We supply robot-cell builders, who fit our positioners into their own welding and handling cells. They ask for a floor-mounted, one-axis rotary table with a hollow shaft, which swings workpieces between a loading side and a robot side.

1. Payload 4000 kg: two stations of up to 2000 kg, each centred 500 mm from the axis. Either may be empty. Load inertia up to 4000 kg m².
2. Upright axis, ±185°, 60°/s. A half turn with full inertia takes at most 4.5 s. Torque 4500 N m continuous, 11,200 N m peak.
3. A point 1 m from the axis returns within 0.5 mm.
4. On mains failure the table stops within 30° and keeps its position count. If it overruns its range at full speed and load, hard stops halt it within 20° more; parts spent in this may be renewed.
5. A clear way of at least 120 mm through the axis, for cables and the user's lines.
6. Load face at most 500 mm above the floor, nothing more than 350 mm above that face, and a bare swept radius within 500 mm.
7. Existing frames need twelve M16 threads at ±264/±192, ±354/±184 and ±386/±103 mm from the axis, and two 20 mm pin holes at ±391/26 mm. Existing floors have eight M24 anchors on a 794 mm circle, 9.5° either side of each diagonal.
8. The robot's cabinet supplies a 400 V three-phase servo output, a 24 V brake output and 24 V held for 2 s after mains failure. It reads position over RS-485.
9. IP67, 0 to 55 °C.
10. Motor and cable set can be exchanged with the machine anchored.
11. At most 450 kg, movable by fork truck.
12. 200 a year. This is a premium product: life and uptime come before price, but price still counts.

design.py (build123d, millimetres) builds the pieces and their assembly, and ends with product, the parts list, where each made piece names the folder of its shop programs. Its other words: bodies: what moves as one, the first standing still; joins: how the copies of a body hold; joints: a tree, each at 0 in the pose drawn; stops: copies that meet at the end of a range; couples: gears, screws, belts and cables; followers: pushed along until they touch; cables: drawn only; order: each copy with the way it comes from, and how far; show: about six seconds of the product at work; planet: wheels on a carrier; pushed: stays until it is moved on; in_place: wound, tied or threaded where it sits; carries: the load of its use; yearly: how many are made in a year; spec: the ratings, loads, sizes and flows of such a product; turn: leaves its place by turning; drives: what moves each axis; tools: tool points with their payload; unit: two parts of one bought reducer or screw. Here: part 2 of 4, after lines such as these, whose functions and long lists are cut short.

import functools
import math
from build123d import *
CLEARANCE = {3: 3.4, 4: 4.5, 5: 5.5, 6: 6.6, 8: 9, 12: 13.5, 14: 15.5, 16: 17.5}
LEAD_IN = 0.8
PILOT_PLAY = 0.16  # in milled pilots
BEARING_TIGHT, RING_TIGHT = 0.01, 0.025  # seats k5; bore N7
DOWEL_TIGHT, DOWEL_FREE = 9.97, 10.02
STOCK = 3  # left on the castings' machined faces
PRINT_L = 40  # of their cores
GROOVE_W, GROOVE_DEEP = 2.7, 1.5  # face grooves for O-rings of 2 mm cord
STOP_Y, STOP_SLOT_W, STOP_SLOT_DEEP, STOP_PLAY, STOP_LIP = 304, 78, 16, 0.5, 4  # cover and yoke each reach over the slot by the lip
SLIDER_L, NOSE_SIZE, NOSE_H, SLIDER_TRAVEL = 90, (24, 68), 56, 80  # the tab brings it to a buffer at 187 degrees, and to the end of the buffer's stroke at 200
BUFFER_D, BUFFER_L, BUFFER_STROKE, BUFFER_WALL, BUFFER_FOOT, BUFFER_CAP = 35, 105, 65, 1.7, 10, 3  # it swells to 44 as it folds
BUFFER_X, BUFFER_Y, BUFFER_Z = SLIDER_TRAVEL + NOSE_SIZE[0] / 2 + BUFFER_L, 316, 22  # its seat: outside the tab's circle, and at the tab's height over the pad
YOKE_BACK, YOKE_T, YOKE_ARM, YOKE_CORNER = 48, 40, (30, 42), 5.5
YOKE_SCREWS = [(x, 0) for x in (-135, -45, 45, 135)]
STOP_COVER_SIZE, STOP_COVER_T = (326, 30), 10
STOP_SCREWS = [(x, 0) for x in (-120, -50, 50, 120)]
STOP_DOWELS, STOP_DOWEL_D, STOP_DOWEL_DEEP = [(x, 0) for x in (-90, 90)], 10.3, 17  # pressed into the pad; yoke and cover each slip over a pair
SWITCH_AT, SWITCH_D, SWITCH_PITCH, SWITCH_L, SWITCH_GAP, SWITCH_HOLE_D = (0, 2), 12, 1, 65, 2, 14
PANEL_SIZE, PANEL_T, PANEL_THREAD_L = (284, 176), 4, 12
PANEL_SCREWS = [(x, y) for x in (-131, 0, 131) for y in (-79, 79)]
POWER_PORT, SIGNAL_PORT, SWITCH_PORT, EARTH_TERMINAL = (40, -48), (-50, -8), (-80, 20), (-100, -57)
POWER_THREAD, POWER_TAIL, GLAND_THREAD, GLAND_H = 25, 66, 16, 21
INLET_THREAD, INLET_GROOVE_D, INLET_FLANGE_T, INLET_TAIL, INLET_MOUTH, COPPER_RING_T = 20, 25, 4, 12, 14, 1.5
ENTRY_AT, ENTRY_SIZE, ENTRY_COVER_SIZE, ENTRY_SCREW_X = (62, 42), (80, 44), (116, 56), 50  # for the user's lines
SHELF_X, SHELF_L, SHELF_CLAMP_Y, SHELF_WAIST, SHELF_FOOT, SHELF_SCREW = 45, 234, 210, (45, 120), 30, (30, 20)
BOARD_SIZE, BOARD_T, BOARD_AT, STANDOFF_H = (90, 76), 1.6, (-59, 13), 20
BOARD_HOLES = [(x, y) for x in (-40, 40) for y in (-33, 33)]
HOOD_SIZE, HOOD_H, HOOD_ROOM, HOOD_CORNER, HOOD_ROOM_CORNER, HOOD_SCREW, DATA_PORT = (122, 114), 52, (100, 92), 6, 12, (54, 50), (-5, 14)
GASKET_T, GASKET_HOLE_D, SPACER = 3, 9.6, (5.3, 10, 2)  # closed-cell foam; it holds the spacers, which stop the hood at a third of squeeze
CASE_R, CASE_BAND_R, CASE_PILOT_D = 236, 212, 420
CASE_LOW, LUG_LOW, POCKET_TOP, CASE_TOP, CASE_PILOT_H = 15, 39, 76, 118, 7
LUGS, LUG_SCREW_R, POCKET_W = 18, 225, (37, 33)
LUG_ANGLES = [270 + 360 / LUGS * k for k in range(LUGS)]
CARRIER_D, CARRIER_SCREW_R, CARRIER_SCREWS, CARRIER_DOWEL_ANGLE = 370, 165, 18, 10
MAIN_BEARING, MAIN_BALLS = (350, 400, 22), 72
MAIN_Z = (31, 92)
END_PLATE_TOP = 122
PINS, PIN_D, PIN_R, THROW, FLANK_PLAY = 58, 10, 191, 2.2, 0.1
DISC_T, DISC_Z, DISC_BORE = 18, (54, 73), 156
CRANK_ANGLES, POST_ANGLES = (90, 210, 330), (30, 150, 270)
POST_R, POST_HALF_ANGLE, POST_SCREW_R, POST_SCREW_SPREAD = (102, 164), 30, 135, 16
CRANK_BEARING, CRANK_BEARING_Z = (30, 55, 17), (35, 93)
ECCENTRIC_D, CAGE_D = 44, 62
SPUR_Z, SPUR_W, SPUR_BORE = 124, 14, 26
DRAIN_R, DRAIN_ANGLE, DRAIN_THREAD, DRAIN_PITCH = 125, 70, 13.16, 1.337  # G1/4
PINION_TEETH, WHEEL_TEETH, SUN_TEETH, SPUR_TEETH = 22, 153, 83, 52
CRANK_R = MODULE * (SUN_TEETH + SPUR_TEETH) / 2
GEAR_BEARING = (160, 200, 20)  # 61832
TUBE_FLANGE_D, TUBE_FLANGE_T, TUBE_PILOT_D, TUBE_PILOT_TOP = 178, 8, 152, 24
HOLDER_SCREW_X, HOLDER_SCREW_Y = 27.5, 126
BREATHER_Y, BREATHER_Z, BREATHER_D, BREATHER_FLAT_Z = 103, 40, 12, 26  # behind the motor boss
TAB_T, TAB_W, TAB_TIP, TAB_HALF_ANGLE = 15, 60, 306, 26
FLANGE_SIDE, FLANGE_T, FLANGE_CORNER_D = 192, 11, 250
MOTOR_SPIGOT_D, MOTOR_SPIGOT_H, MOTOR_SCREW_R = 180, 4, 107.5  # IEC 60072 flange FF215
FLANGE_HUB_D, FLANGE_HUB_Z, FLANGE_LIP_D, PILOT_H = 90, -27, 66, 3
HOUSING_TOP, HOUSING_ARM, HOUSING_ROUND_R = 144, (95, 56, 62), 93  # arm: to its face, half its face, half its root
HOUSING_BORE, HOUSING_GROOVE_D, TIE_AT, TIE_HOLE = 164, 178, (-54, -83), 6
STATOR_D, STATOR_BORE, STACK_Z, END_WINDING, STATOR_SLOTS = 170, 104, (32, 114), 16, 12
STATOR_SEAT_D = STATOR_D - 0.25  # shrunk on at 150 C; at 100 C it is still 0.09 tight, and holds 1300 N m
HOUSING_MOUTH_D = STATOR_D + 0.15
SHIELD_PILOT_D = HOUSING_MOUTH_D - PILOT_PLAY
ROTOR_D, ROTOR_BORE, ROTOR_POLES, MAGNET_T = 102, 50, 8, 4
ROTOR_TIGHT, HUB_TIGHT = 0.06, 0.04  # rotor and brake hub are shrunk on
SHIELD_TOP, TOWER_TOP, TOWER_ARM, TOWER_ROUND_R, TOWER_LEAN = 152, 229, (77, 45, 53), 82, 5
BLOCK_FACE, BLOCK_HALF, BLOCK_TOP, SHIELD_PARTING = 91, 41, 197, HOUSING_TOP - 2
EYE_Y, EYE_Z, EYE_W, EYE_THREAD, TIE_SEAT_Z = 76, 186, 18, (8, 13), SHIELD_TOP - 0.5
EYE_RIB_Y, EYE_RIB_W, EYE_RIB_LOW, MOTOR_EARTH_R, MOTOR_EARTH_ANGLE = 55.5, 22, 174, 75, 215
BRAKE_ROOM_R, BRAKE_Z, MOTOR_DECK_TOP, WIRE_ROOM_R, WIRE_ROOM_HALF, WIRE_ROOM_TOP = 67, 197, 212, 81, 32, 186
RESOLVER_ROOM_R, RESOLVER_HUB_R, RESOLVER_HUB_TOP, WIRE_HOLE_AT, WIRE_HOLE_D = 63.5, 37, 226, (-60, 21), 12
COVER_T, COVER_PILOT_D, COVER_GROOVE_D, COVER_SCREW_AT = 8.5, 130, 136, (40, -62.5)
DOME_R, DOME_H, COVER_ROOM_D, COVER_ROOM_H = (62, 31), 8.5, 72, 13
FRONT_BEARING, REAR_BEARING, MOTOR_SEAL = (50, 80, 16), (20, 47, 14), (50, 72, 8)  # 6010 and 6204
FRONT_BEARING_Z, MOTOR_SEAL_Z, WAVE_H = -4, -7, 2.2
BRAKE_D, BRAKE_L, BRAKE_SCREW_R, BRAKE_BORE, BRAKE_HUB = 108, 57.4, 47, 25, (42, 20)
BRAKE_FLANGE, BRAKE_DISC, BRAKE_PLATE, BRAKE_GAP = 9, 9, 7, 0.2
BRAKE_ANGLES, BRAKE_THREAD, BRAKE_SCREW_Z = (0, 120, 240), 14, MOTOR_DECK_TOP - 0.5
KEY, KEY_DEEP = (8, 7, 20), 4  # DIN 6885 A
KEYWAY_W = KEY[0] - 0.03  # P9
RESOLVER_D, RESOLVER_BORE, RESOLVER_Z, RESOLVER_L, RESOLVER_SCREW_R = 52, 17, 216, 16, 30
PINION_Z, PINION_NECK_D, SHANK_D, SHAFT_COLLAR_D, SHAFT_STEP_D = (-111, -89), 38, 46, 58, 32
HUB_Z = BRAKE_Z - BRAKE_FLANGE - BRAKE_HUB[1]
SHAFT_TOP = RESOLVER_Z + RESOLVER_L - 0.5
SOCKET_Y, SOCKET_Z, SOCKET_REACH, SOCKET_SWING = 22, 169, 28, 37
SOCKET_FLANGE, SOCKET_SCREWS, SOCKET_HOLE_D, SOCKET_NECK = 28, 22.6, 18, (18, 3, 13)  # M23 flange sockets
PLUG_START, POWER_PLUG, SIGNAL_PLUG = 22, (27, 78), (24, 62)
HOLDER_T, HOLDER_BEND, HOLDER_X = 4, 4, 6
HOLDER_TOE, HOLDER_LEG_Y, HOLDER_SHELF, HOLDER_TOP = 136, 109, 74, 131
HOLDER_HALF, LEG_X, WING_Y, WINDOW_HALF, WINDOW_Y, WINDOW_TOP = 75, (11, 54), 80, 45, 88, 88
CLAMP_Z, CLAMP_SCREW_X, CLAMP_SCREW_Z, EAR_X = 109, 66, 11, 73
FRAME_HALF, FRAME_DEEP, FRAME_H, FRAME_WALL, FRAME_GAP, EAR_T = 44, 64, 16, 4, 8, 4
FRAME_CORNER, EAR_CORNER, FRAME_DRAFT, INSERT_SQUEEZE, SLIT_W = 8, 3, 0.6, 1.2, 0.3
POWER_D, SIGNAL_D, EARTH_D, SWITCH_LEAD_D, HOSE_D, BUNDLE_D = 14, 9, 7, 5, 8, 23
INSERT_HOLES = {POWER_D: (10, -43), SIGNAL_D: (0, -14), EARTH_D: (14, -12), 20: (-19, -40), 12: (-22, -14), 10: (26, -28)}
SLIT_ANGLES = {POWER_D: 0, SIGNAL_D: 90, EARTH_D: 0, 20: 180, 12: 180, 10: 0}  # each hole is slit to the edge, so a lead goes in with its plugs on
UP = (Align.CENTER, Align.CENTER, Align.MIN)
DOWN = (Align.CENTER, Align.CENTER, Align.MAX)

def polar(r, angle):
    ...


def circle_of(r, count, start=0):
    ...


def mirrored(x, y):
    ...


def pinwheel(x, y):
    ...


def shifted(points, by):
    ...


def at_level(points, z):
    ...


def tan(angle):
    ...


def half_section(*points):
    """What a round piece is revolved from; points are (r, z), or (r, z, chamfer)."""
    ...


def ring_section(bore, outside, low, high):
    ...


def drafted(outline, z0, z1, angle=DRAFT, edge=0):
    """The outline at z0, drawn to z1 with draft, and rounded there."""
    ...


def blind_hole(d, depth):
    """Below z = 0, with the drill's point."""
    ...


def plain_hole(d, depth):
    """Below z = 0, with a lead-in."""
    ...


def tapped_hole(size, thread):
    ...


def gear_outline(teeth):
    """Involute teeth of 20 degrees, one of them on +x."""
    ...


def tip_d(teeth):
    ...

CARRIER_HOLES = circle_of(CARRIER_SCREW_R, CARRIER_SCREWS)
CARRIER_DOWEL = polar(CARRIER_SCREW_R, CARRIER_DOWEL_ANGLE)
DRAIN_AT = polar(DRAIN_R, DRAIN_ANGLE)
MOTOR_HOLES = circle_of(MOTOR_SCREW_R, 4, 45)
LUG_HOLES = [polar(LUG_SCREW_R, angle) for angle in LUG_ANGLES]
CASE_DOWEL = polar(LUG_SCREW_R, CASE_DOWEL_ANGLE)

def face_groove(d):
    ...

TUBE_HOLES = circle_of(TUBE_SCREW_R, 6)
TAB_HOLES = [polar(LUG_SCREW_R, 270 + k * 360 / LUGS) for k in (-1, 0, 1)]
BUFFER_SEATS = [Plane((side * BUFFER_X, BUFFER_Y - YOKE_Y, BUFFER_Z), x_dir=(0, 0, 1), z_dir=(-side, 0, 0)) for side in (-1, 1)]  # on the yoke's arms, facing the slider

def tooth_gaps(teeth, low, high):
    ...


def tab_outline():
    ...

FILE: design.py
def make_stop_tab():
    """Behind the reducer it passes over the reference switch, and takes the stop's slider along."""
    with BuildPart() as tab:
        extrude(tab_outline(), amount=TAB_T)
        with Locations(TAB_HOLES):
            Hole(CLEARANCE[12] / 2)
    return tab.part


def slider_outline():
    with BuildSketch() as plan:
        RectangleRounded(SLIDER_L, STOP_SLOT_W - STOP_PLAY, 3)
    return plan.sketch


def nose_outline():
    with BuildSketch() as plan:
        RectangleRounded(*NOSE_SIZE, 2)
    return plan.sketch


def make_stop_slider():
    """It gives way to the tab from either side as far as a buffer, so the table can make more than one turn, and no second one.
    The tab pushes the inner end of its nose, and the outer end meets the buffer."""
    with BuildPart() as slider:
        extrude(slider_outline(), amount=STOP_SLOT_DEEP - STOP_PLAY)
        extrude(nose_outline(), amount=NOSE_H)
    return slider.part


def stop_cover_outline():
    with BuildSketch() as plan:
        RectangleRounded(*STOP_COVER_SIZE, 8)
    return plan.sketch


def make_stop_cover():
    with BuildPart() as cover:
        extrude(stop_cover_outline(), amount=STOP_COVER_T)
        for holes, d in ((STOP_SCREWS, CLEARANCE[8]), (STOP_DOWELS, STOP_DOWEL_D), ([SWITCH_AT], SWITCH_D)):
            with Locations(holes):
                Hole(d / 2)
    return cover.part


def yoke_outline():
    with BuildSketch() as plan:
        Rectangle(2 * (BUFFER_X + YOKE_ARM[0]), YOKE_BACK)
        with Locations([(side * (BUFFER_X + YOKE_ARM[0] / 2), -YOKE_BACK / 2) for side in (-1, 1)]):
            Rectangle(*YOKE_ARM, align=(Align.CENTER, Align.MAX))
        fillet(vertices(), YOKE_CORNER)
    return plan.sketch


def make_stop_yoke():
    """Each arm backs a buffer, and the back keeps the slider in its slot."""
    with BuildPart() as yoke:
        extrude(yoke_outline(), amount=YOKE_T)
        with Locations(YOKE_SCREWS):
            Hole(CLEARANCE[16] / 2)
        with Locations(STOP_DOWELS):
            add(plain_hole(STOP_DOWEL_D, YOKE_T), rotation=(180, 0, 0), mode=Mode.SUBTRACT)
        with Locations(BUFFER_SEATS):
            Cylinder(CLEARANCE[8] / 2, YOKE_ARM[0], align=DOWN, mode=Mode.SUBTRACT)
    return yoke.part


# ---------------------------------------------------------------- motor

TIE_HOLES = pinwheel(*TIE_AT)
COVER_HOLES = pinwheel(*COVER_SCREW_AT)
BRAKE_HOLES = [polar(BRAKE_SCREW_R, angle) for angle in BRAKE_ANGLES]
RESOLVER_HOLES = circle_of(RESOLVER_SCREW_R, 3)
MOTOR_EARTH_AT = (*polar(MOTOR_EARTH_R, MOTOR_EARTH_ANGLE), HOUSING_TOP - PILOT_H)
BLOCK = Plane((-BLOCK_FACE, 0, SOCKET_Z), x_dir=(0, -1, 0), z_dir=(-1, 0, 0))
SOCKET_PORTS = [(SOCKET_Y, 0), (-SOCKET_Y, 0)]  # power, resolver
EYES = [Plane((0, side * EYE_Y, EYE_Z), x_dir=(-side, 0, 0), z_dir=(0, side, tan(1.1))) for side in (-1, 1)]


def socket_holes(x, y):
    return [(x + u, y + v) for u, v in mirrored(SOCKET_SCREWS / 2, SOCKET_SCREWS / 2)]


def fluted_outline(arm, round_r, inset=0):
    """Four flat faces with a round body between them, which leaves the flange screws free."""
    face, half, root = arm[0] - inset, arm[1] - inset / 2, arm[2] - inset
    corner = (root, face - (root - half))
    foot = (root, math.sqrt((round_r - inset) ** 2 - root**2))
    with BuildSketch() as plan:
        with BuildLine():
            for k in range(4):
                points = [pinwheel(*p)[k] for p in (foot, corner, (half, face), (-half, face), (-corner[0], corner[1]), (-foot[0], foot[1]))]
                Polyline(points)
                RadiusArc(points[-1], pinwheel(*foot)[(k + 1) % 4], inset - round_r)
        make_face()
        fillet([v for v in vertices() if abs(math.hypot(v.X, v.Y) - round_r + inset) < 0.01], 5)
        fillet([v for v in vertices() if abs(math.hypot(v.X, v.Y) - math.hypot(*corner)) < 0.01], 5)
    return plan.sketch


def flange_outline():
    with BuildSketch() as plan:
        Rectangle(FLANGE_SIDE, FLANGE_SIDE)
        Circle(FLANGE_CORNER_D / 2, mode=Mode.INTERSECT)
    return plan.sketch


def make_motor_flange():
    with BuildPart() as flange:
        extrude(flange_outline(), amount=FLANGE_T)
        spigot_r, pilot_r, top = (MOTOR_SPIGOT_D - PILOT_PLAY) / 2, (HOUSING_BORE - PILOT_PLAY) / 2, FLANGE_T + PILOT_H
        revolve(half_section((0, FLANGE_HUB_Z), (FLANGE_HUB_D / 2, FLANGE_HUB_Z), (FLANGE_HUB_D / 2, -MOTOR_SPIGOT_H), (spigot_r, -MOTOR_SPIGOT_H, LEAD_IN), (spigot_r, 1), (pilot_r, 1), (pilot_r, top, LEAD_IN), (0, top)), Axis.Z)
        for d, z in ((FRONT_BEARING[1] - RING_TIGHT, FRONT_BEARING_Z), (FLANGE_LIP_D, FLANGE_HUB_Z)):
            with Locations((0, 0, top)):
                add(plain_hole(d, top - z), mode=Mode.SUBTRACT)
        with Locations((0, 0, FLANGE_HUB_Z)):  # two seals go in from outside, with grease between them
            add(plain_hole(MOTOR_SEAL[1], MOTOR_SEAL_Z - FLANGE_HUB_Z), rotation=(180, 0, 0), mode=Mode.SUBTRACT)
        with Locations(MOTOR_HOLES):
            Hole(CLEARANCE[12] / 2)
        with Locations(at_level(TIE_HOLES, FLANGE_T)):
            add(plain_hole(5, FLANGE_T), mode=Mode.SUBTRACT)
    return flange.part


def make_stator_housing():
    with BuildPart() as housing:
        with BuildSketch(Plane.XY.offset(FLANGE_T)):
            add(fluted_outline(HOUSING_ARM, HOUSING_ROUND_R))
            with Locations(TIE_HOLES):
                Circle(TIE_HOLE / 2, mode=Mode.SUBTRACT)
        extrude(amount=HOUSING_TOP - FLANGE_T)
        bore_r, seat_r, mouth_r = HOUSING_BORE / 2, STATOR_SEAT_D / 2, HOUSING_MOUTH_D / 2
        revolve(half_section((0, FLANGE_T), (bore_r + 0.5, FLANGE_T), (bore_r, FLANGE_T + 0.5), (bore_r, STACK_Z[0]), (seat_r, STACK_Z[0]), (seat_r, STACK_Z[1]), (mouth_r, STACK_Z[1] + 2),
                             (mouth_r, HOUSING_TOP - 0.5), (mouth_r + 0.5, HOUSING_TOP), (0, HOUSING_TOP)), Axis.Z, mode=Mode.SUBTRACT)
        with Locations((0, 0, HOUSING_TOP), (0, 0, FLANGE_T + GROOVE_DEEP)):
            add(face_groove(HOUSING_GROOVE_D), mode=Mode.SUBTRACT)
    return housing.part


def brake_room():
    """The room for the brake and the leads beside it, with its core's print."""
    with BuildSketch() as plan:
        Circle(WIRE_ROOM_R)
        Rectangle(WIRE_ROOM_R + 1, 2 * WIRE_ROOM_HALF, align=(Align.MAX, Align.CENTER), mode=Mode.INTERSECT)
        fillet(vertices().filter_by(lambda v: v.X < -1 and abs(v.Y) > 1), 6)
    low = SHIELD_PARTING - PRINT_L
    with BuildPart() as room:
        revolve(half_section((0, low), (BRAKE_ROOM_R - 1.5, low), (BRAKE_ROOM_R, SHIELD_PARTING), (BRAKE_ROOM_R - 1.2, BRAKE_Z - 2), (0, BRAKE_Z - 2)), Axis.Z)
        add([drafted(plan.sketch, SHIELD_PARTING, WIRE_ROOM_TOP, 1.5, 3), drafted(plan.sketch, SHIELD_PARTING, low)])
        with BuildSketch(mode=Mode.PRIVATE) as ribs:  # behind the lifting threads
            with Locations([Rot(0, 0, turn) * Pos(0, EYE_RIB_Y) for turn in (0, 180)]):
                RectangleRounded(EYE_RIB_W, EYE_RIB_W, 5, align=(Align.CENTER, Align.MIN))
        add([drafted(rib, BRAKE_Z, EYE_RIB_LOW, 1.5, 3) for rib in ribs.faces()], mode=Mode.SUBTRACT)
    return room.part


@functools.cache
def end_shield_form():
    """The outside of the end shield as cast, with its machining stock."""
    low, top = HOUSING_TOP - PILOT_H - 2, TOWER_TOP + 2
    with BuildPart() as shield:
        add(drafted(fluted_outline(HOUSING_ARM, HOUSING_ROUND_R), SHIELD_PARTING, SHIELD_TOP, 1.1))
        with Locations((0, 0, low)):
            Cone(STATOR_D / 2 + 1.5, STATOR_D / 2 + 2, PILOT_H, align=UP)
        loft([Pos(0, 0, z) * fluted_outline(TOWER_ARM, TOWER_ROUND_R, TOWER_LEAN * (z - SHIELD_TOP) / (TOWER_TOP - SHIELD_TOP)) for z in (SHIELD_TOP, top)], ruled=True)
        with BuildSketch(Plane.XY.offset(SHIELD_TOP), mode=Mode.PRIVATE) as block:
            with Locations((-BLOCK_FACE - STOCK, 0)):
                RectangleRounded(30, 2 * BLOCK_HALF + 2, 2.5, align=(Align.MIN, Align.CENTER))
        add(drafted(block.sketch_local, SHIELD_TOP, BLOCK_TOP, 1.2, 2))
        for eye in EYES:  # bosses for two M8 lifting eyes
            with BuildSketch(eye):
                Circle(EYE_W / 2)
                Polygon((EYE_W / 2, 0), (-EYE_W / 2, 0), (-EYE_W / 2 - 0.5, SHIELD_TOP + 4 - EYE_Z), (EYE_W / 2 + 0.5, SHIELD_TOP + 4 - EYE_Z), align=None)
            extrude(amount=-5)
        with BuildSketch(Plane.XZ):  # room for the resolver
            Polygon((0, top), (0, RESOLVER_HUB_TOP + 2), (RESOLVER_HUB_R, RESOLVER_HUB_TOP + 2), (RESOLVER_HUB_R + 0.6, MOTOR_DECK_TOP), (RESOLVER_ROOM_R - 0.7, MOTOR_DECK_TOP), (RESOLVER_ROOM_R, top), align=None)
            fillet([v for v in vertices() if v.Y == MOTOR_DECK_TOP], 3)
        revolve(axis=Axis.Z, mode=Mode.SUBTRACT)
    return shield.part


def make_end_shield():
    with BuildPart() as shield:
        add(end_shield_form())
        add(brake_room(), mode=Mode.SUBTRACT)
        pilot_r, low = SHIELD_PILOT_D / 2, HOUSING_TOP - PILOT_H
        revolve(half_section((0, low), (pilot_r - 0.5, low), (pilot_r, low + 0.5), (pilot_r, HOUSING_TOP), (FLANGE_SIDE, HOUSING_TOP), (FLANGE_SIDE, TOWER_TOP), (0, TOWER_TOP)), Axis.Z, mode=Mode.INTERSECT)
        with Locations(BLOCK.location * Pos(0, 0, 0)):
            Box(2 * BLOCK_HALF + 10, 2 * (SOCKET_Z - SHIELD_TOP - 1), 10, align=UP, mode=Mode.SUBTRACT)
            Box(2 * BLOCK_HALF + 10, 40, 10, align=(Align.CENTER, Align.MIN, Align.MIN), mode=Mode.SUBTRACT)
        with Locations((0, 0, BRAKE_Z)):
            Cylinder(BRAKE_D / 2 + 1, 5, align=DOWN, mode=Mode.SUBTRACT)
            add(plain_hole(REAR_BEARING[1] + 0.02, REAR_BEARING[2] + WAVE_H), rotation=(180, 0, 0), mode=Mode.SUBTRACT)
            Cylinder(REAR_BEARING[1] / 2 - 5, RESOLVER_Z - BRAKE_Z, align=UP, mode=Mode.SUBTRACT)
        with Locations((0, 0, RESOLVER_HUB_TOP)):
            Cylinder(RESOLVER_HUB_R + 5, 10, align=UP, mode=Mode.SUBTRACT)
            add(plain_hole(RESOLVER_D + 0.02, RESOLVER_HUB_TOP - RESOLVER_Z), mode=Mode.SUBTRACT)
        with Locations((0, 0, TOWER_TOP)):
            add(plain_hole(COVER_PILOT_D, PILOT_H), mode=Mode.SUBTRACT)
            add(face_groove(COVER_GROOVE_D), mode=Mode.SUBTRACT)
        with Locations(at_level(BRAKE_HOLES, BRAKE_Z)):
            Cylinder(CLEARANCE[6] / 2, MOTOR_DECK_TOP - BRAKE_Z, align=UP, mode=Mode.SUBTRACT)
        with Locations(at_level(BRAKE_HOLES, BRAKE_SCREW_Z)):
            Cylinder(5.5, 2, align=UP, mode=Mode.SUBTRACT)
        with Locations(MOTOR_EARTH_AT):
            add(tapped_hole(4, 10), rotation=(180, 0, 0), mode=Mode.SUBTRACT)
        with Locations((*WIRE_HOLE_AT, WIRE_ROOM_TOP - 6)):
            add(blind_hole(WIRE_HOLE_D, MOTOR_DECK_TOP + 10 - WIRE_ROOM_TOP), rotation=(180, 0, 0), mode=Mode.SUBTRACT)
        with Locations(at_level(TIE_HOLES, HOUSING_TOP)):
            Cylinder(CLEARANCE[5] / 2, SHIELD_TOP - HOUSING_TOP, align=UP, mode=Mode.SUBTRACT)
        with Locations(at_level(TIE_HOLES, TIE_SEAT_Z)):
            Cylinder(5, 2, align=UP, mode=Mode.SUBTRACT)
        for holes, z, size, thread in ((COVER_HOLES, TOWER_TOP, 4, 10), (RESOLVER_HOLES, RESOLVER_HUB_TOP, 3, 7)):
            with Locations(at_level(holes, z)):
                add(tapped_hole(size, thread), mode=Mode.SUBTRACT)
        with Locations([BLOCK.location * Pos(port) for port in SOCKET_PORTS]):
            Cylinder(SOCKET_HOLE_D / 2, 24, align=DOWN, mode=Mode.SUBTRACT)
        with Locations([BLOCK.location * Pos(hole) for port in SOCKET_PORTS for hole in socket_holes(*port)]):
            add(tapped_hole(3, 6), mode=Mode.SUBTRACT)
        with Locations(BLOCK.location * Pos(0, BLOCK_TOP - 7 - SOCKET_Z)):  # for a shield bond
            add(tapped_hole(4, 6), mode=Mode.SUBTRACT)
        with Locations(EYES):
            add(tapped_hole(*EYE_THREAD), mode=Mode.SUBTRACT)
    return shield.part


COVER_PROFILE = [(0, COVER_ROOM_H), (COVER_ROOM_D / 2 - 2, COVER_ROOM_H), (COVER_ROOM_D / 2 + 20, -2), ((COVER_PILOT_D - PILOT_PLAY) / 2, -2, 0.5), ((COVER_PILOT_D - PILOT_PLAY) / 2, 0), (TOWER_ROUND_R + 3, 0),
                 (TOWER_ROUND_R + 3, COVER_T), (DOME_R[0], COVER_T), (DOME_R[1] + 8, COVER_T + DOME_H - 1.3), (DOME_R[1], COVER_T + DOME_H), (0, COVER_T + DOME_H)]


def cover_outline():
    return fluted_outline(TOWER_ARM, TOWER_ROUND_R, TOWER_LEAN)


def make_motor_cover():
    with BuildPart() as cover:
        revolve(half_section(*COVER_PROFILE), Axis.Z)
        extrude(cover_outline(), amount=2 * COVER_T + DOME_H, both=True, mode=Mode.INTERSECT)
        with Locations(COVER_HOLES):
            Hole(CLEARANCE[4] / 2)
    return cover.part


SHAFT_SEATS = (FRONT_BEARING[0] + BEARING_TIGHT, ROTOR_BORE + ROTOR_TIGHT, BRAKE_BORE + HUB_TIGHT, REAR_BEARING[0] + BEARING_TIGHT, RESOLVER_BORE)


def shaft_profile(stock=0):
    """Outside of the motor shaft, from the pinion up; stock lies on the ground seats."""
    seat_r, rotor_r, hub_r, rear_r, end_r = (d / 2 + stock for d in SHAFT_SEATS)
    collar_z, pinion_r = FRONT_BEARING_Z + FRONT_BEARING[2], tip_d(PINION_TEETH) / 2
    return [(0, PINION_Z[0]), (pinion_r, PINION_Z[0], 1), (pinion_r, PINION_Z[1]), (PINION_NECK_D / 2, PINION_Z[1]), (PINION_NECK_D / 2, PINION_Z[1] + 16), (SHANK_D / 2, PINION_Z[1] + 32), (SHANK_D / 2, FLANGE_HUB_Z - 8),
            (seat_r, FLANGE_HUB_Z - 2), (seat_r, collar_z), (SHAFT_COLLAR_D / 2, collar_z, 0.5), (SHAFT_COLLAR_D / 2, STACK_Z[0], 0.5), (rotor_r, STACK_Z[0]), (rotor_r, STACK_Z[1] + 2, LEAD_IN), (SHAFT_STEP_D / 2, STACK_Z[1] + 2),
            (SHAFT_STEP_D / 2, HUB_Z, 0.5), (hub_r, HUB_Z), (hub_r, BRAKE_Z, 0.5), (rear_r, BRAKE_Z), (rear_r, RESOLVER_Z, 0.5), (end_r, RESOLVER_Z), (end_r, SHAFT_TOP, 0.5), (0, SHAFT_TOP)]


KEY_SEAT = Plane((BRAKE_BORE / 2 - KEY_DEEP, 0, HUB_Z + 2 + KEY[2] / 2), x_dir=(0, 0, 1), z_dir=(1, 0, 0))

def make_motor_shaft():
    with BuildPart() as shaft:
        revolve(half_section(*shaft_profile()), Axis.Z)
        add(tooth_gaps(PINION_TEETH, *PINION_Z), mode=Mode.SUBTRACT)
        with BuildSketch(KEY_SEAT):
            SlotOverall(KEY[2], KEYWAY_W)
        extrude(amount=KEY[1], mode=Mode.SUBTRACT)
        with Locations((0, 0, SHAFT_TOP)):
            add(tapped_hole(6, 13), mode=Mode.SUBTRACT)
    return shaft.part


# ---------------------------------------------------------------- cable holders and connector plate

CLAMP_HOLES = [(x, CLAMP_Z + z) for x in (-CLAMP_SCREW_X, CLAMP_SCREW_X) for z in (-CLAMP_SCREW_Z, CLAMP_SCREW_Z)]
EAR_HOLES = [(x, CLAMP_SCREW_Z - FRAME_GAP / 2) for x in (-CLAMP_SCREW_X, CLAMP_SCREW_X)]
FOOT_HOLES_X = [side * (HOLDER_SCREW_X + shift) for side in (-1, 1) for shift in (-HOLDER_X, HOLDER_X)]


def holder_plan():
    """The holder as seen from above: two legs, and the shelf round the cable way."""
    right = [(LEG_X[0], -WINDOW_Y), (LEG_X[0], -HOLDER_TOE), (LEG_X[1], -HOLDER_TOE), (LEG_X[1], -WING_Y), (HOLDER_HALF, -WING_Y), (HOLDER_HALF, 1), (WINDOW_HALF, 1), (WINDOW_HALF, -WING_Y + 14), (LEG_X[0] + 12, -WINDOW_Y)]
    return [(x, y, radius) for (x, y), radius in zip(right, (3, 3, 3, 10, 3, 0, 0, 12, 8))]


def make_cable_holder():
    t, r = HOLDER_T, HOLDER_BEND
    with BuildPart() as holder:
        with BuildSketch(Plane.YZ):
            inner = [(-HOLDER_LEG_Y, t), (t - HOLDER_LEG_Y, HOLDER_SHELF - t), (-t, HOLDER_SHELF)]
            outer = [(t - HOLDER_LEG_Y, 0), (-HOLDER_LEG_Y, HOLDER_SHELF), (0, HOLDER_SHELF - t)]
            Polygon((-HOLDER_TOE, 0), outer[0], inner[1], outer[2], (0, HOLDER_TOP), (-t, HOLDER_TOP), inner[2], outer[1], inner[0], (-HOLDER_TOE, t), align=None)
            for corners, radius in ((inner, r), (outer, r + t)):
                fillet([v for v in vertices() if (round(v.X), round(v.Y)) in corners], radius)
        extrude(amount=HOLDER_HALF, both=True)
        with BuildSketch() as plan:
            for side in (1, -1):
                Polygon(*[(side * x, y) for x, y, _ in holder_plan()][::side], align=None)
                for x, y, radius in holder_plan():
                    if radius:
                        fillet(vertices().sort_by_distance((side * x, y, 0))[0], radius)
        arms = extrude(amount=HOLDER_TOP, mode=Mode.PRIVATE)
        with Locations((0, -t - 1, WINDOW_TOP)):
            bridge = Box(2 * WINDOW_HALF, t + 2, HOLDER_TOP - WINDOW_TOP, align=(Align.CENTER, Align.MIN, Align.MIN), mode=Mode.PRIVATE)
        add(arms + bridge, mode=Mode.INTERSECT)
        fillet(edges().filter_by(Axis.Y).group_by(Axis.Z)[-1], 5)
        with Locations([(x, -HOLDER_SCREW_Y) for x in FOOT_HOLES_X]):
            Hole(CLEARANCE[8] / 2)
        with Locations([Plane.XZ.location * Pos(hole) for hole in CLAMP_HOLES]):
            Cylinder(CLEARANCE[6] / 2, t, align=UP, mode=Mode.SUBTRACT)
    return holder.part


def frame_elevation():
    """The frame from the front: its ears have round corners, and draft at their ends."""
    top_x = EAR_X - FRAME_H * tan(FRAME_DRAFT)
    with BuildSketch(Plane.XZ) as elevation:
        Polygon((-EAR_X, 0), (EAR_X, 0), (top_x, FRAME_H), (-top_x, FRAME_H), align=None)
        fillet(vertices(), EAR_CORNER)
    return elevation.sketch


def make_clamp_frame():
    """Its walls have draft from the face that lies on the insert's flange; the backs of the ears are flat."""
    inner_x, back = FRAME_HALF - FRAME_WALL, 0.5
    right = [(FRAME_HALF, -FRAME_DEEP, FRAME_CORNER), (FRAME_HALF, -EAR_T, FRAME_CORNER), (EAR_X + 1, -EAR_T, 0), (EAR_X + 1, back, 0), (inner_x, back, FRAME_CORNER + EAR_T), (inner_x, FRAME_WALL - FRAME_DEEP, FRAME_CORNER - FRAME_WALL)]
    corners = right + [(-x, y, radius) for x, y, radius in reversed(right)]
    with BuildPart() as frame:
        with BuildSketch():
            Polygon(*[corner[:2] for corner in corners], align=None)
            for x, y, radius in corners:
                if radius:
                    fillet(vertices().sort_by_distance((x, y, 0))[0], radius)
        extrude(amount=FRAME_H, taper=FRAME_DRAFT)
        extrude(frame_elevation(), amount=FRAME_DEEP + 1, dir=(0, -1, 0), mode=Mode.INTERSECT)
        with Locations([Plane.XZ.location * Pos(hole) for hole in EAR_HOLES]):
            Cylinder(CLEARANCE[6] / 2, EAR_T, align=UP, mode=Mode.SUBTRACT)
    return frame.part


def insert_block():
    with BuildPart() as block:
        for half, deep, high, corner in ((FRAME_HALF - FRAME_WALL, FRAME_DEEP - FRAME_WALL + INSERT_SQUEEZE, FRAME_GAP / 2 + FRAME_H - 0.5, FRAME_CORNER - FRAME_WALL), (FRAME_HALF - 1, FRAME_DEEP - 1, FRAME_GAP / 2, FRAME_CORNER - 1)):
            with BuildSketch():  # drawn into the frames, which squeeze it on the cables
                Rectangle(2 * half, deep, align=(Align.CENTER, Align.MAX))
                fillet(vertices().group_by(Axis.Y)[0], corner)
            extrude(amount=high, both=True)
    return block.part


def make_clamp_insert():
    with BuildPart() as insert:
        add(insert_block())
        for d, place in INSERT_HOLES.items():
            with Locations(place):
                Hole(d / 2)
            with Locations(Pos(place) * Rot(0, 0, SLIT_ANGLES[d])):
                Box(FRAME_HALF, SLIT_W, 2 * FRAME_H + FRAME_GAP, align=(Align.MIN, Align.CENTER, Align.CENTER), mode=Mode.SUBTRACT)
    return insert.part


SHELF_CLAMP_HOLES = [(x, z - CLAMP_Z - SHELF_CLAMP_Y) for x, z in CLAMP_HOLES]


def shelf_plan(end):
    """The shelf from its clamps back to y = end."""
    waist_x, waist_y = SHELF_WAIST
    right = [(waist_x, end), (waist_x, -waist_y), (HOLDER_HALF, SHELF_L - 2 * SHELF_CLAMP_Y), (HOLDER_HALF, -SHELF_L)]
    with BuildSketch() as plan:
        Polygon(*[(-x, y) for x, y in right], *right[::-1], align=None)
        fillet([v for v in vertices() if v.Y < -1], 5)
        with Locations(SHELF_CLAMP_HOLES):
            Circle(CLEARANCE[6] / 2, mode=Mode.SUBTRACT)
    return plan.sketch


def make_clamp_shelf():
    """It reaches from the connector plate into the tunnel, with a clamp on each face."""
    t, r = HOLDER_T, HOLDER_BEND
    with BuildPart() as shelf:
        with BuildSketch(Plane.YZ):
            Polygon((-SHELF_L, 0), (0, 0), (0, SHELF_FOOT), (-t, SHELF_FOOT), (-t, t), (-SHELF_L, t), align=None)
            for corner, radius in (((-t, t, 0), r), ((0, 0, 0), r + t)):
                fillet(vertices().sort_by_distance(corner)[0], radius)
        extrude(amount=HOLDER_HALF, both=True)
        extrude(shelf_plan(0), amount=SHELF_FOOT, mode=Mode.INTERSECT)
        with Locations([Plane.XZ.location * Pos(side * SHELF_SCREW[0], SHELF_SCREW[1]) for side in (-1, 1)]):
            Cylinder(CLEARANCE[6] / 2, t, align=UP, mode=Mode.SUBTRACT)
    return shelf.part


HOOD_HOLES = mirrored(*HOOD_SCREW)
ENTRY_HOLES = [(side * ENTRY_SCREW_X, 0) for side in (-1, 1)]
PANEL_STANDOFFS = shifted(BOARD_HOLES, BOARD_AT)
SHELF_SCREWS = [(SHELF_X + side * SHELF_SCREW[0], HOLDER_T / 2 - SHELF_SCREW[1]) for side in (-1, 1)]
PANEL_THREADS = {5: shifted(HOOD_HOLES, BOARD_AT) + shifted(ENTRY_HOLES, ENTRY_AT), 6: SHELF_SCREWS, GLAND_THREAD: [SWITCH_PORT]}


def panel_outline():
    with BuildSketch() as plan:
        RectangleRounded(*PANEL_SIZE, 10)
        with Locations(ENTRY_AT):
            RectangleRounded(*ENTRY_SIZE, 10, mode=Mode.SUBTRACT)
        for holes, d in ((PANEL_SCREWS, CLEARANCE[6]), ([POWER_PORT], POWER_THREAD + 0.5), ([SIGNAL_PORT], INLET_THREAD + 0.5)):
            with Locations(holes):
                Circle(d / 2, mode=Mode.SUBTRACT)
    return plan.sketch


def make_connector_plate():
    """It comes out with the whole harness on it. The board stands on weld bushes, so that every hole under the hood has a seal."""
    with BuildPart() as plate:
        extrude(panel_outline(), amount=PANEL_T)
        for d, holes in PANEL_THREADS.items():
            with Locations(holes):
                Hole(d / 2)
    return plate.part


def entry_cover_outline():
    with BuildSketch() as plan:
        RectangleRounded(*ENTRY_COVER_SIZE, 6)
        with Locations(ENTRY_HOLES):
            Circle(CLEARANCE[5] / 2, mode=Mode.SUBTRACT)
    return plan.sketch


def make_entry_cover():
    with BuildPart() as cover:
        extrude(entry_cover_outline(), amount=PANEL_T)
    return cover.part


def hood_outline():
    with BuildSketch() as plan:
        RectangleRounded(*HOOD_SIZE, HOOD_CORNER)
    return plan.sketch


def hood_room_outline():
    with BuildSketch() as plan:
        RectangleRounded(*HOOD_ROOM, HOOD_ROOM_CORNER)
    return plan.sketch


def make_board_hood():
    """With the plate it makes a sealed, earthed room for the board, apart from motor leads and oil."""
    with BuildPart() as hood:
        extrude(hood_outline(), amount=HOOD_H)
        extrude(hood_room_outline(), amount=HOOD_H - PANEL_T, mode=Mode.SUBTRACT)
        for holes, d in ((HOOD_HOLES, CLEARANCE[5]), ([DATA_PORT], INLET_THREAD + 0.5)):
            with Locations(holes):
                Hole(d / 2)
    return hood.part


def gasket_outline():
    with BuildSketch() as plan:
        add(hood_outline())
        add(hood_room_outline(), mode=Mode.SUBTRACT)
        with Locations(HOOD_HOLES):
            Circle(GASKET_HOLE_D / 2, mode=Mode.SUBTRACT)
    return plan.sketch


def make_plate_gasket():
    with BuildPart() as gasket:
        extrude(gasket_outline(), amount=GASKET_T)
    return gasket.part


def make_resolver_board():
    with BuildPart() as board:
        with BuildSketch():
            Rectangle(*BOARD_SIZE)
            with Locations(BOARD_HOLES):
                Circle(1.6, mode=Mode.SUBTRACT)
        extrude(amount=BOARD_T)
    return board.part


# ---------------------------------------------------------------- bought: the cycloidal reducer


def ball_track(size):
    """Radius of the balls' circle, and of a ball."""
    bore, outside, width = size
    return (bore + outside) / 4, min(0.15 * (outside - bore), 0.3 * width)


def make_bearing_ring(size, outer):
    bore, outside, width = size
    track_r, ball_r = ball_track(size)
    low, high = (track_r + 0.55 * ball_r, outside / 2) if outer else (bore / 2, track_r - 0.55 * ball_r)
    with BuildPart() as ring:
        with BuildSketch(Plane.XZ):
            with Locations((low, 0)):
                Rectangle(high - low, width, align=Align.MIN)
            chamfer(vertices().group_by(Axis.X)[-outer], 0.6)
            with Locations((track_r, width / 2)):
                Circle(ball_r + 0.03, mode=Mode.SUBTRACT)
        revolve(axis=Axis.Z)
    return ring.part


def make_floating_ring():
    """Outer ring of the motor's rear bearing: it slides in its seat, and an O-ring keeps it from creeping."""
    _, outside, width = REAR_BEARING
    with BuildPart() as ring:
        add(make_bearing_ring(REAR_BEARING, True))
        revolve(ring_section(outside - 2 * GROOVE_DEEP, outside + 1, (width - GROOVE_W) / 2, (width + GROOVE_W) / 2), Axis.Z, mode=Mode.SUBTRACT)
    return ring.part


def make_bearing_balls(size, count):
    track_r, ball_r = ball_track(size)
    with BuildPart() as balls:
        revolve(ring_section(2 * track_r - 0.6 * ball_r, 2 * track_r + 0.6 * ball_r, size[2] / 2 + 0.2 * ball_r, size[2] / 2 + 1.2 * ball_r), Axis.Z)  # cage
        with Locations((0, 0, size[2] / 2)):
            with PolarLocations(track_r, count):
                Sphere(ball_r)
    return balls.part


def make_lip_seal(size, second_lip=False):
    """Its open side, with the spring, faces +z; a second lip keeps dirt off the first, and grease on it."""
    shaft, outside, width = size
    r, room = shaft / 2, (outside - shaft) / 2
    shape = [(0.93, 0), (1, 0.1), (1, 0.9), (0.93, 1), (0.76, 1), (0.72, 0.28), (0.3, 0.28), (0.25, 0.45), (0.36, 0.62), (0.36, 0.86), (0.2, 0.95), (0, 0.72), (0.14, 0.3)]
    shape += [(0, 0.1), (0.04, 0.04), (0.18, 0.12), (0.22, 0)] if second_lip else [(0.18, 0)]
    with BuildPart() as seal:
        revolve(half_section(*[(r + a * room, b * width) for a, b in shape]), Axis.Z)
    return seal.part


def make_pin_case():
    seat_r, land_r, groove_r = MAIN_BEARING[1] / 2, PIN_R + 0.5, CASE_PILOT_D / 2 + 1.5
    land = (MAIN_Z[0] + MAIN_BEARING[2], MAIN_Z[1])
    with BuildPart() as case:
        revolve(half_section((CASE_BAND_R - 5, LUG_LOW), (CASE_R - 0.6, LUG_LOW, 0.6), (CASE_R, POCKET_TOP + 12), (CASE_R, CASE_TOP, 0.6), (CASE_BAND_R - 5, CASE_TOP)), Axis.Z)
        with BuildSketch(mode=Mode.PRIVATE) as mouth:
            with Locations((CASE_BAND_R - 2.5, 0)):
                RectangleRounded(40, POCKET_W[0], 7, align=(Align.MIN, Align.CENTER))
        pocket = drafted(mouth.sketch, LUG_LOW, POCKET_TOP, math.degrees(math.atan2((POCKET_W[0] - POCKET_W[1]) / 2, POCKET_TOP - LUG_LOW)), 2)
        with Locations([Rot(0, 0, angle + 180 / LUGS) for angle in LUG_ANGLES]):
            add(pocket, mode=Mode.SUBTRACT)
        revolve(half_section((seat_r, CASE_LOW), (CASE_BAND_R, CASE_LOW, 1), (CASE_BAND_R, CASE_TOP), (CASE_PILOT_D / 2, CASE_TOP), (CASE_PILOT_D / 2, CASE_TOP + CASE_PILOT_H, LEAD_IN), (seat_r, CASE_TOP + CASE_PILOT_H),
                             (seat_r, land[1]), (land_r, land[1]), (land_r, land[0]), (seat_r, land[0])), Axis.Z)
        revolve(ring_section(2 * groove_r, 2 * groove_r + 8, CASE_TOP - 2.3, CASE_TOP), Axis.Z, mode=Mode.SUBTRACT)
        with Locations(at_level(circle_of(PIN_R, PINS), land[0])):
            Cylinder(PIN_D / 2, land[1] - land[0], align=UP, mode=Mode.SUBTRACT)
        with Locations(LUG_HOLES):
            Hole(CLEARANCE[12] / 2)
        with Locations((*CASE_DOWEL, CASE_TOP)):
            Hole(DOWEL_TIGHT / 2, 15)
    return case.part


POST_SCREWS = [polar(POST_SCREW_R, angle + side * POST_SCREW_SPREAD) for angle in POST_ANGLES for side in (-1, 1)]
POST_SCREW_SEAT = END_PLATE_TOP - 15
CRANK_AT = [polar(CRANK_R, angle) for angle in CRANK_ANGLES]


def post_outline(grow=0):
    with BuildSketch() as plan:
        Polygon((0, 0), polar(2 * POST_R[1], -POST_HALF_ANGLE), polar(2 * POST_R[1], POST_HALF_ANGLE), align=None)
        with Locations(Rot(0, 0, 180)):
            Circle(POST_R[1], mode=Mode.INTERSECT)
            Circle(POST_R[0], mode=Mode.SUBTRACT)
        fillet(vertices(), 16)
        if grow:
            offset(amount=grow)
    return plan.sketch


def make_carrier():
    seat_r, top = MAIN_BEARING[0] / 2, MAIN_Z[0] + MAIN_BEARING[2]
    with BuildPart() as carrier:
        revolve(half_section((TUBE_FLANGE_D / 2 + 1, 0), (CARRIER_D / 2, 0, LEAD_IN), (CARRIER_D / 2, MAIN_Z[0] - 2), (seat_r + 7, MAIN_Z[0] - 2), (seat_r + 7, MAIN_Z[0]), (seat_r, MAIN_Z[0]), (seat_r, top), (TUBE_PILOT_D / 2, top),
                             (TUBE_PILOT_D / 2, TUBE_FLANGE_T, 1.5), (TUBE_FLANGE_D / 2 + 1, TUBE_FLANGE_T)), Axis.Z)
        for angle in POST_ANGLES:
            extrude(Pos(0, 0, top) * Rot(0, 0, angle) * post_outline(), amount=MAIN_Z[1] - top, dir=(0, 0, 1))
        with Locations(at_level(CRANK_AT, CRANK_BEARING_Z[0])):
            Cylinder(CRANK_BEARING[1] / 2, top, align=UP, mode=Mode.SUBTRACT)
            Cylinder(CRANK_BEARING[1] / 2 - 4, 2, align=DOWN, mode=Mode.SUBTRACT)
        for holes, d, z, depth in ((CARRIER_HOLES, 16, 0, 29), ([CARRIER_DOWEL], DOWEL_TIGHT, 0, 15), (TUBE_HOLES, 5, TUBE_FLANGE_T, 12), ([DRAIN_AT], DRAIN_THREAD, 0, 12), ([DRAIN_AT], 8, 0, top), (POST_SCREWS, 14, MAIN_Z[1] - 30, 30)):
            with Locations(at_level(holes, z)):
                Cylinder(d / 2, depth, align=UP, mode=Mode.SUBTRACT)
    return carrier.part


def make_end_plate():
    seat_r, shoulder = MAIN_BEARING[0] / 2, MAIN_Z[1] + MAIN_BEARING[2]
    gear_r, gear_z = GEAR_BEARING[1] / 2, END_PLATE_TOP - GEAR_BEARING[2]
    with BuildPart() as plate:
        revolve(half_section((gear_r - 6, MAIN_Z[1]), (seat_r, MAIN_Z[1]), (seat_r, shoulder), (seat_r + 7, shoulder), (seat_r + 7, END_PLATE_TOP, 1), (gear_r, END_PLATE_TOP), (gear_r, gear_z), (gear_r - 6, gear_z)), Axis.Z)
        with Locations(CRANK_AT):
            Hole(CRANK_BEARING[1] / 2 - 4)
        with Locations(at_level(CRANK_AT, CRANK_BEARING_Z[1] + CRANK_BEARING[2])):
            Cylinder(CRANK_BEARING[1] / 2, CRANK_BEARING[2] + 2, align=DOWN, mode=Mode.SUBTRACT)
        with Locations(at_level(POST_SCREWS, END_PLATE_TOP)):
            CounterBoreHole(CLEARANCE[14] / 2, 11.5, END_PLATE_TOP - POST_SCREW_SEAT)
    return plate.part


def make_cycloid_disc():
    """One lobe fewer than the case has pins; the upper disc is the same piece turned over."""
    def flank(turn):
        pin = Vector(polar(PIN_R, turn)) - Vector(polar(THROW, PINS * turn))
        outward = (Vector(polar(PIN_R, turn)) - Vector(polar(THROW * PINS, PINS * turn))).normalized()
        return pin - outward * (PIN_D / 2 + FLANK_PLAY)

    step = 360 / (PINS - 1)
    with BuildPart() as disc:
        with BuildSketch():
            with BuildLine():
                for lobe in range(PINS - 1):
                    for shares in ((-0.06, 0, 0.06), (0.06, 0.13, 0.24), (0.24, 0.5, 0.76), (0.76, 0.87, 0.94)):
                        ThreePointArc(*[flank((lobe + share) * step) for share in shares])
            make_face()
            Circle(DISC_BORE / 2, mode=Mode.SUBTRACT)
            with Locations(CRANK_AT):
                Circle(CAGE_D / 2, mode=Mode.SUBTRACT)
            with Locations([Rot(0, 0, angle) for angle in POST_ANGLES]):
                add(post_outline(THROW + 1), mode=Mode.SUBTRACT)
        extrude(amount=DISC_T)
    return disc.part


def make_ring_pin():
    with BuildPart() as pin:
        Cylinder(PIN_D / 2, MAIN_Z[1] - MAIN_Z[0] - MAIN_BEARING[2] - 0.2, align=UP)
    return pin.part


def make_crankshaft():
    with BuildPart() as crank:
        revolve(half_section((0, CRANK_BEARING_Z[0]), (CRANK_BEARING[0] / 2, CRANK_BEARING_Z[0], 1), (CRANK_BEARING[0] / 2, SPUR_Z), (SPUR_BORE / 2, SPUR_Z), (SPUR_BORE / 2, SPUR_Z + SPUR_W + 4, 1), (0, SPUR_Z + SPUR_W + 4)), Axis.Z)
        with Locations((0, 0, CRANK_BEARING_Z[0] + CRANK_BEARING[2])):
            Cylinder(ECCENTRIC_D / 2 - THROW - 1, CRANK_BEARING_Z[1] - CRANK_BEARING_Z[0] - CRANK_BEARING[2], align=UP)
        with Locations((THROW, 0, DISC_Z[0]), (-THROW, 0, DISC_Z[1])):
            Cylinder(ECCENTRIC_D / 2, DISC_T, align=UP)
    return crank.part


def make_roller_cage():
    track_r, roller_r = (CAGE_D + ECCENTRIC_D) / 4, (CAGE_D - ECCENTRIC_D) / 4 - 0.02
    with BuildPart() as cage:
        for low in (0, DISC_T - 1.5):
            revolve(ring_section(ECCENTRIC_D + 0.1, CAGE_D - 0.1, low, low + 1.5), Axis.Z)
        with PolarLocations(track_r, 15):
            Cylinder(roller_r - 0.05, DISC_T, align=UP)
    return cage.part


def make_crank_bearing(outer):
    """Taper roller bearing 32006: the cup, or the cone with its rollers; the cup's back lies on z = 0."""
    bore, outside, width = CRANK_BEARING
    cup = [(outside / 2 - 5.5, 0), (outside / 2, 0, 0.6), (outside / 2, width - 4), (outside / 2 - 2, width - 4)]
    cone = [(bore / 2, 0), (bore / 2 + 3, 0), (bore / 2 + 3.5, 1.5), (outside / 2 - 5.15, 1.5), (outside / 2 - 2.05, width - 4), (bore / 2 + 6, width - 2.5), (bore / 2 + 5.5, width), (bore / 2, width, 0.6)]
    with BuildPart() as ring:
        revolve(half_section(*(cup if outer else cone)), Axis.Z)
    return ring.part


def make_spur_gear():
    with BuildPart() as gear:
        extrude(gear_outline(SPUR_TEETH), amount=SPUR_W)
        Hole(SPUR_BORE / 2)  # splined
    return gear.part


# ---------------------------------------------------------------- bought: motor parts

SLOT_ANGLES = [360 / STATOR_SLOTS * (k + 0.5) for k in range(STATOR_SLOTS)]


def stator_slots(gap=0):
    inner_r, outer_r = STATOR_BORE / 2 + 4 + gap, STATOR_D / 2 - 10 - gap
    with BuildSketch() as slots:
        with Locations([Rot(0, 0, angle) for angle in SLOT_ANGLES]):
            Polygon((inner_r, gap - 7), (outer_r, gap - 12), (outer_r, 12 - gap), (inner_r, 7 - gap), align=None)
    return Pos(0, 0, STACK_Z[0]) * slots.sketch


def make_stator_stack():
    with BuildPart() as stack:
        revolve(ring_section(STATOR_BORE, STATOR_D, *STACK_Z), Axis.Z)
        extrude(stator_slots(), amount=STACK_Z[1] - STACK_Z[0], mode=Mode.SUBTRACT)
    return stack.part


def make_stator_winding():
    with BuildPart() as winding:
        with BuildSketch(Plane.XZ):
            with Locations([((STATOR_BORE + STATOR_D) / 4 - 1, z) for z in (STACK_Z[0] - END_WINDING / 2, STACK_Z[1] + END_WINDING / 2)]):
                Rectangle((STATOR_D - STATOR_BORE) / 2 - 8, END_WINDING)
            fillet([v for v in vertices() if v.Y not in STACK_Z], 7)
        revolve(axis=Axis.Z)
        extrude(stator_slots(0.2), amount=STACK_Z[1] - STACK_Z[0])
    return winding.part


def make_magnet_rotor():
    with BuildPart() as rotor:
        with BuildSketch(Plane.XY.offset(STACK_Z[0])):
            Circle(ROTOR_D / 2)
            with PolarLocations(ROTOR_D / 2, ROTOR_POLES):
                Rectangle(2 * MAGNET_T, 6, mode=Mode.SUBTRACT)
            Circle(ROTOR_BORE / 2, mode=Mode.SUBTRACT)
        extrude(amount=STACK_Z[1] - STACK_Z[0])
    return rotor.part


def make_brake_body():
    """Friction flange, spacer posts and coil body; it hangs under z = 0, on screws from above."""
    coil_top = -BRAKE_FLANGE - BRAKE_DISC - BRAKE_PLATE - BRAKE_GAP
    with BuildPart() as body:
        revolve(ring_section(REAR_BEARING[1] + 5, BRAKE_D, -BRAKE_FLANGE, 0), Axis.Z)
        revolve(half_section((BRAKE_HUB[0] / 2 + 1, coil_top), (BRAKE_HUB[0] / 2 + 1, -BRAKE_L), (BRAKE_D / 2, -BRAKE_L, 1.3), (BRAKE_D / 2, coil_top)), Axis.Z)
        with Locations(BRAKE_HOLES):
            Cylinder(5, BRAKE_L, align=DOWN)
            Cylinder(3, BRAKE_THREAD, align=DOWN, mode=Mode.SUBTRACT)
    return body.part


def make_brake_armature():
    top = -BRAKE_FLANGE - BRAKE_DISC - BRAKE_GAP
    with BuildPart() as plate:
        revolve(ring_section(BRAKE_HUB[0] + 2, BRAKE_D - 1, top - BRAKE_PLATE, top), Axis.Z)
        with Locations(BRAKE_HOLES):
            Hole(5.2)
    return plate.part


def make_brake_disc():
    with BuildPart() as disc:
        with Locations((0, 0, -BRAKE_FLANGE - BRAKE_GAP / 2)):
            Cylinder(BRAKE_SCREW_R - 9, BRAKE_DISC, align=DOWN)
        with Locations((0, 0, -BRAKE_FLANGE)):
            Cylinder(BRAKE_HUB[0] / 2, BRAKE_HUB[1], align=DOWN)
            Hole(BRAKE_BORE / 2)
            Box(BRAKE_BORE / 2 + KEY[1] - KEY_DEEP + 0.3, KEY[0] + 0.02, BRAKE_HUB[1], align=(Align.MIN, Align.CENTER, Align.MAX), mode=Mode.SUBTRACT)
    return disc.part


def make_resolver_stator():
    flange_z = RESOLVER_HUB_TOP - RESOLVER_Z
    with BuildPart() as stator:
        revolve(ring_section(33, RESOLVER_D, 0, RESOLVER_L), Axis.Z)
        revolve(ring_section(RESOLVER_D - 2, 2 * RESOLVER_SCREW_R + 7, flange_z, flange_z + 3), Axis.Z)
        with Locations(RESOLVER_HOLES):
            Hole(CLEARANCE[3] / 2)
    return stator.part


def make_resolver_rotor():
    with BuildPart() as rotor:
        revolve(ring_section(RESOLVER_BORE + 0.02, 32, 0, RESOLVER_L), Axis.Z)
    return rotor.part


def make_wave_washer():
    def wave(r):
        return Edge.make_spline([(*polar(r, a), (WAVE_H - 0.4) / 2 * (1 + math.cos(math.radians(3 * a))) - 0.2) for a in range(0, 360, 10)], periodic=True)

    with BuildPart() as washer:
        extrude(Face.make_surface_from_curves(wave(19.6), wave(23.3)), amount=0.6, dir=(0, 0, 1))
    return washer.part


def make_key():
    with BuildPart() as key:
        with BuildSketch():
            SlotOverall(KEY[2], KEY[0])
        extrude(amount=KEY[1])
    return key.part


# ---------------------------------------------------------------- bought: plugs and fittings

SOCKET_MOUTH = Pos(0, 0, SOCKET_REACH) * Rot(0, 0, SOCKET_SWING) * Rot(90, 0, 0)  # z runs down the angled barrel


def make_socket_base():
    d, low, top = SOCKET_NECK
    with BuildPart() as base:
        with BuildSketch():
            RectangleRounded(SOCKET_FLANGE, SOCKET_FLANGE, 3)
            with Locations(socket_holes(0, 0)):
                Circle(1.6, mode=Mode.SUBTRACT)
        extrude(amount=low)
        Cylinder(d / 2, top, align=UP)
    return base.part


def make_angled_socket():
    d, low, top = SOCKET_NECK
    mitre = Plane(SOCKET_MOUTH.position, z_dir=Plane(SOCKET_MOUTH).z_dir + Vector(0, 0, 1))
    with BuildPart() as barrel:
        with Locations(SOCKET_MOUTH * Pos(0, 0, -13)):
            Cylinder(12.4, PLUG_START + 13, align=UP)
            Cylinder(11.5, PLUG_START + 21, align=UP)
        split(bisect_by=mitre, keep=Keep.TOP)
    with BuildPart() as socket:
        revolve(half_section((d / 2, low), (12, low, 0.6), (12, SOCKET_REACH + 13), (0, SOCKET_REACH + 13), (0, top + 1), (d / 2, top + 1)), Axis.Z)
        split(bisect_by=mitre, keep=Keep.BOTTOM)
        add(barrel.part)
    return socket.part


def socket_barrel():
    """The mouth of an M23 socket, with its pins."""
    with BuildPart() as barrel:
        Cylinder(11.5, INLET_MOUTH, align=UP)
        Cylinder(9.5, INLET_MOUTH, align=UP, mode=Mode.SUBTRACT)
        Cylinder(11.5, 1, align=DOWN)
        with PolarLocations(5.5, 6):
            Cylinder(0.9, 10, align=UP)
        with Locations((0, 9.5)):
            Box(2, 2, INLET_MOUTH, align=UP)  # coding key
    return barrel.part


def make_cable_socket():
    """M23 socket that is sealed on its cable; it goes into the plate from behind, and a nut holds it from outside."""
    with BuildPart() as socket:
        revolve(half_section((0, -POWER_TAIL), (11, -POWER_TAIL, 1.5), (11, 14 - POWER_TAIL), (13, 15 - POWER_TAIL), (13, 0), (POWER_THREAD / 2, 0), (POWER_THREAD / 2, INLET_TAIL, 0.8), (0, INLET_TAIL)), Axis.Z)
        for z, flats, t in ((-INLET_FLANGE_T, 30, INLET_FLANGE_T), (3 - POWER_TAIL, 24, 9)):
            with BuildSketch(Plane.XY.offset(z)):
                RegularPolygon(flats / 2, 6, major_radius=False)
            extrude(amount=t)
        with Locations((0, 0, INLET_TAIL)):
            add(socket_barrel())
    return socket.part


def make_panel_socket():
    """M23 socket for one hole: an O-ring under its flange, and a locknut behind the plate."""
    with BuildPart() as socket:
        with BuildSketch():
            RegularPolygon(15, 6, major_radius=False)
        extrude(amount=INLET_FLANGE_T)
        add(face_groove(INLET_GROOVE_D), rotation=(180, 0, 0), mode=Mode.SUBTRACT)
        Cylinder(10.5, 8, align=UP)
        with Locations((0, 0, 8)):
            add(socket_barrel())
        Cylinder(INLET_THREAD / 2, INLET_TAIL, align=DOWN)
    return socket.part


def make_round_plug(size):
    """M23 cable plug: fluted coupling nut, barrel and gland nut."""
    d, length = size
    r = d / 2
    with BuildPart() as plug:
        revolve(half_section((11.5, 0), (r + 0.5, 0, 0.8), (r + 0.5, 22, 0.8), (r - 1.5, 22), (r - 1.5, 23), (r - 0.5, 23), (r - 0.5, length - 20), (r, length - 19), (r, length - 15), (r - 3, length - 14), (r - 3, length, 1.5), (0, length), (0, 8), (11.5, 8)), Axis.Z)
        with Locations((0, 0, 3)):
            with PolarLocations(r + 1.3, 16):
                Cylinder(1.4, 17, align=UP, mode=Mode.SUBTRACT)
        with BuildSketch(Plane.XY.offset(length - 12)):
            RegularPolygon(r, 6)
        extrude(amount=9)
    return plug.part


def make_gland():
    d, flats, high, tail, cable = GLAND_THREAD, 18, GLAND_H, 6, SWITCH_LEAD_D
    with BuildPart() as gland:
        revolve(half_section((cable / 2, -tail), (d / 2, -tail, 0.6), (d / 2, 0), (flats / 2 - 1, 0), (flats / 2 - 1, high, 2.5), (cable / 2, high)), Axis.Z)
        for z, t in ((0, 5), (8, high - 12)):
            with BuildSketch(Plane.XY.offset(z)):
                RegularPolygon(flats / 2, 6, major_radius=False)
                Circle(cable / 2, mode=Mode.SUBTRACT)
            extrude(amount=t)
    return gland.part


def make_hose_fitting():
    with BuildPart() as fitting:
        revolve(half_section((3, -7), (DRAIN_THREAD / 2, -7, 0.6), (DRAIN_THREAD / 2, 0), (6.9, 0), (6.9, 21, 1), (HOSE_D / 2, 21), (HOSE_D / 2, 3), (3, 3)), Axis.Z)
        with BuildSketch():
            RegularPolygon(8, 6, major_radius=False)
            Circle(5, mode=Mode.SUBTRACT)
        extrude(amount=5.5)
    return fitting.part


def make_breather():
    with BuildPart() as breather:
        revolve(half_section((3, -10), (BREATHER_D / 2, -10, 0.8), (BREATHER_D / 2, 0), (8, 0), (8, 10, 1.5), (0, 10), (0, 6), (3, 6)), Axis.Z)
        with BuildSketch():
            RegularPolygon(8.5, 6, major_radius=False)
            Circle(3, mode=Mode.SUBTRACT)
        extrude(amount=5)
    return breather.part


def make_stop_buffer():
    """A tube that folds at an even force, between a tapped foot on z = 0 and a cap."""
    r, bore_r, cap_z = BUFFER_D / 2, BUFFER_D / 2 - BUFFER_WALL, BUFFER_L - BUFFER_CAP
    with BuildPart() as buffer:
        revolve(half_section((4, 0), (r, 0, 0.5), (r, BUFFER_L, 1), (0, BUFFER_L), (0, cap_z), (bore_r, cap_z), (bore_r, BUFFER_FOOT), (4, BUFFER_FOOT)), Axis.Z)
    return buffer.part


def make_reference_switch():
    """Its sensing face lies on z = 0, and its socket is at the lower end."""
    with BuildPart() as switch:
        revolve(half_section((0, 0), (0, -SWITCH_L), (SWITCH_D / 2, -SWITCH_L, 0.5), (SWITCH_D / 2, 0, 0.5)), Axis.Z)
    return switch.part


SWITCH_PLUG_BARREL = Pos(0, 0, -12) * Rot(-90, 0, 0)  # z runs along the cable


def make_switch_plug():
    with BuildPart() as plug:
        revolve(half_section((0, 0), (0, -19), (7.5, -19, 1), (7.5, 8, 0.5), (SWITCH_D / 2, 8), (SWITCH_D / 2, 0)), Axis.Z)
        with Locations(SWITCH_PLUG_BARREL):
            Cone(5.5, 4, 28, align=UP)
    return plug.part


def make_screw_plug(d, collar, length, key):
    with BuildPart() as plug:
        revolve(half_section((0, -length), (d / 2, -length, 1), (d / 2, 0), (collar / 2, 0), (collar / 2, 4, 0.5), (0, 4)), Axis.Z)
        with BuildSketch(Plane.XY.offset(4)):
            RegularPolygon(key / 2, 6, major_radius=False)
        extrude(amount=-7.5, mode=Mode.SUBTRACT)
    return plug.part


LUG_BARREL = Pos(11, 0, 1) * Rot(0, 55, 0)  # z runs along the cable
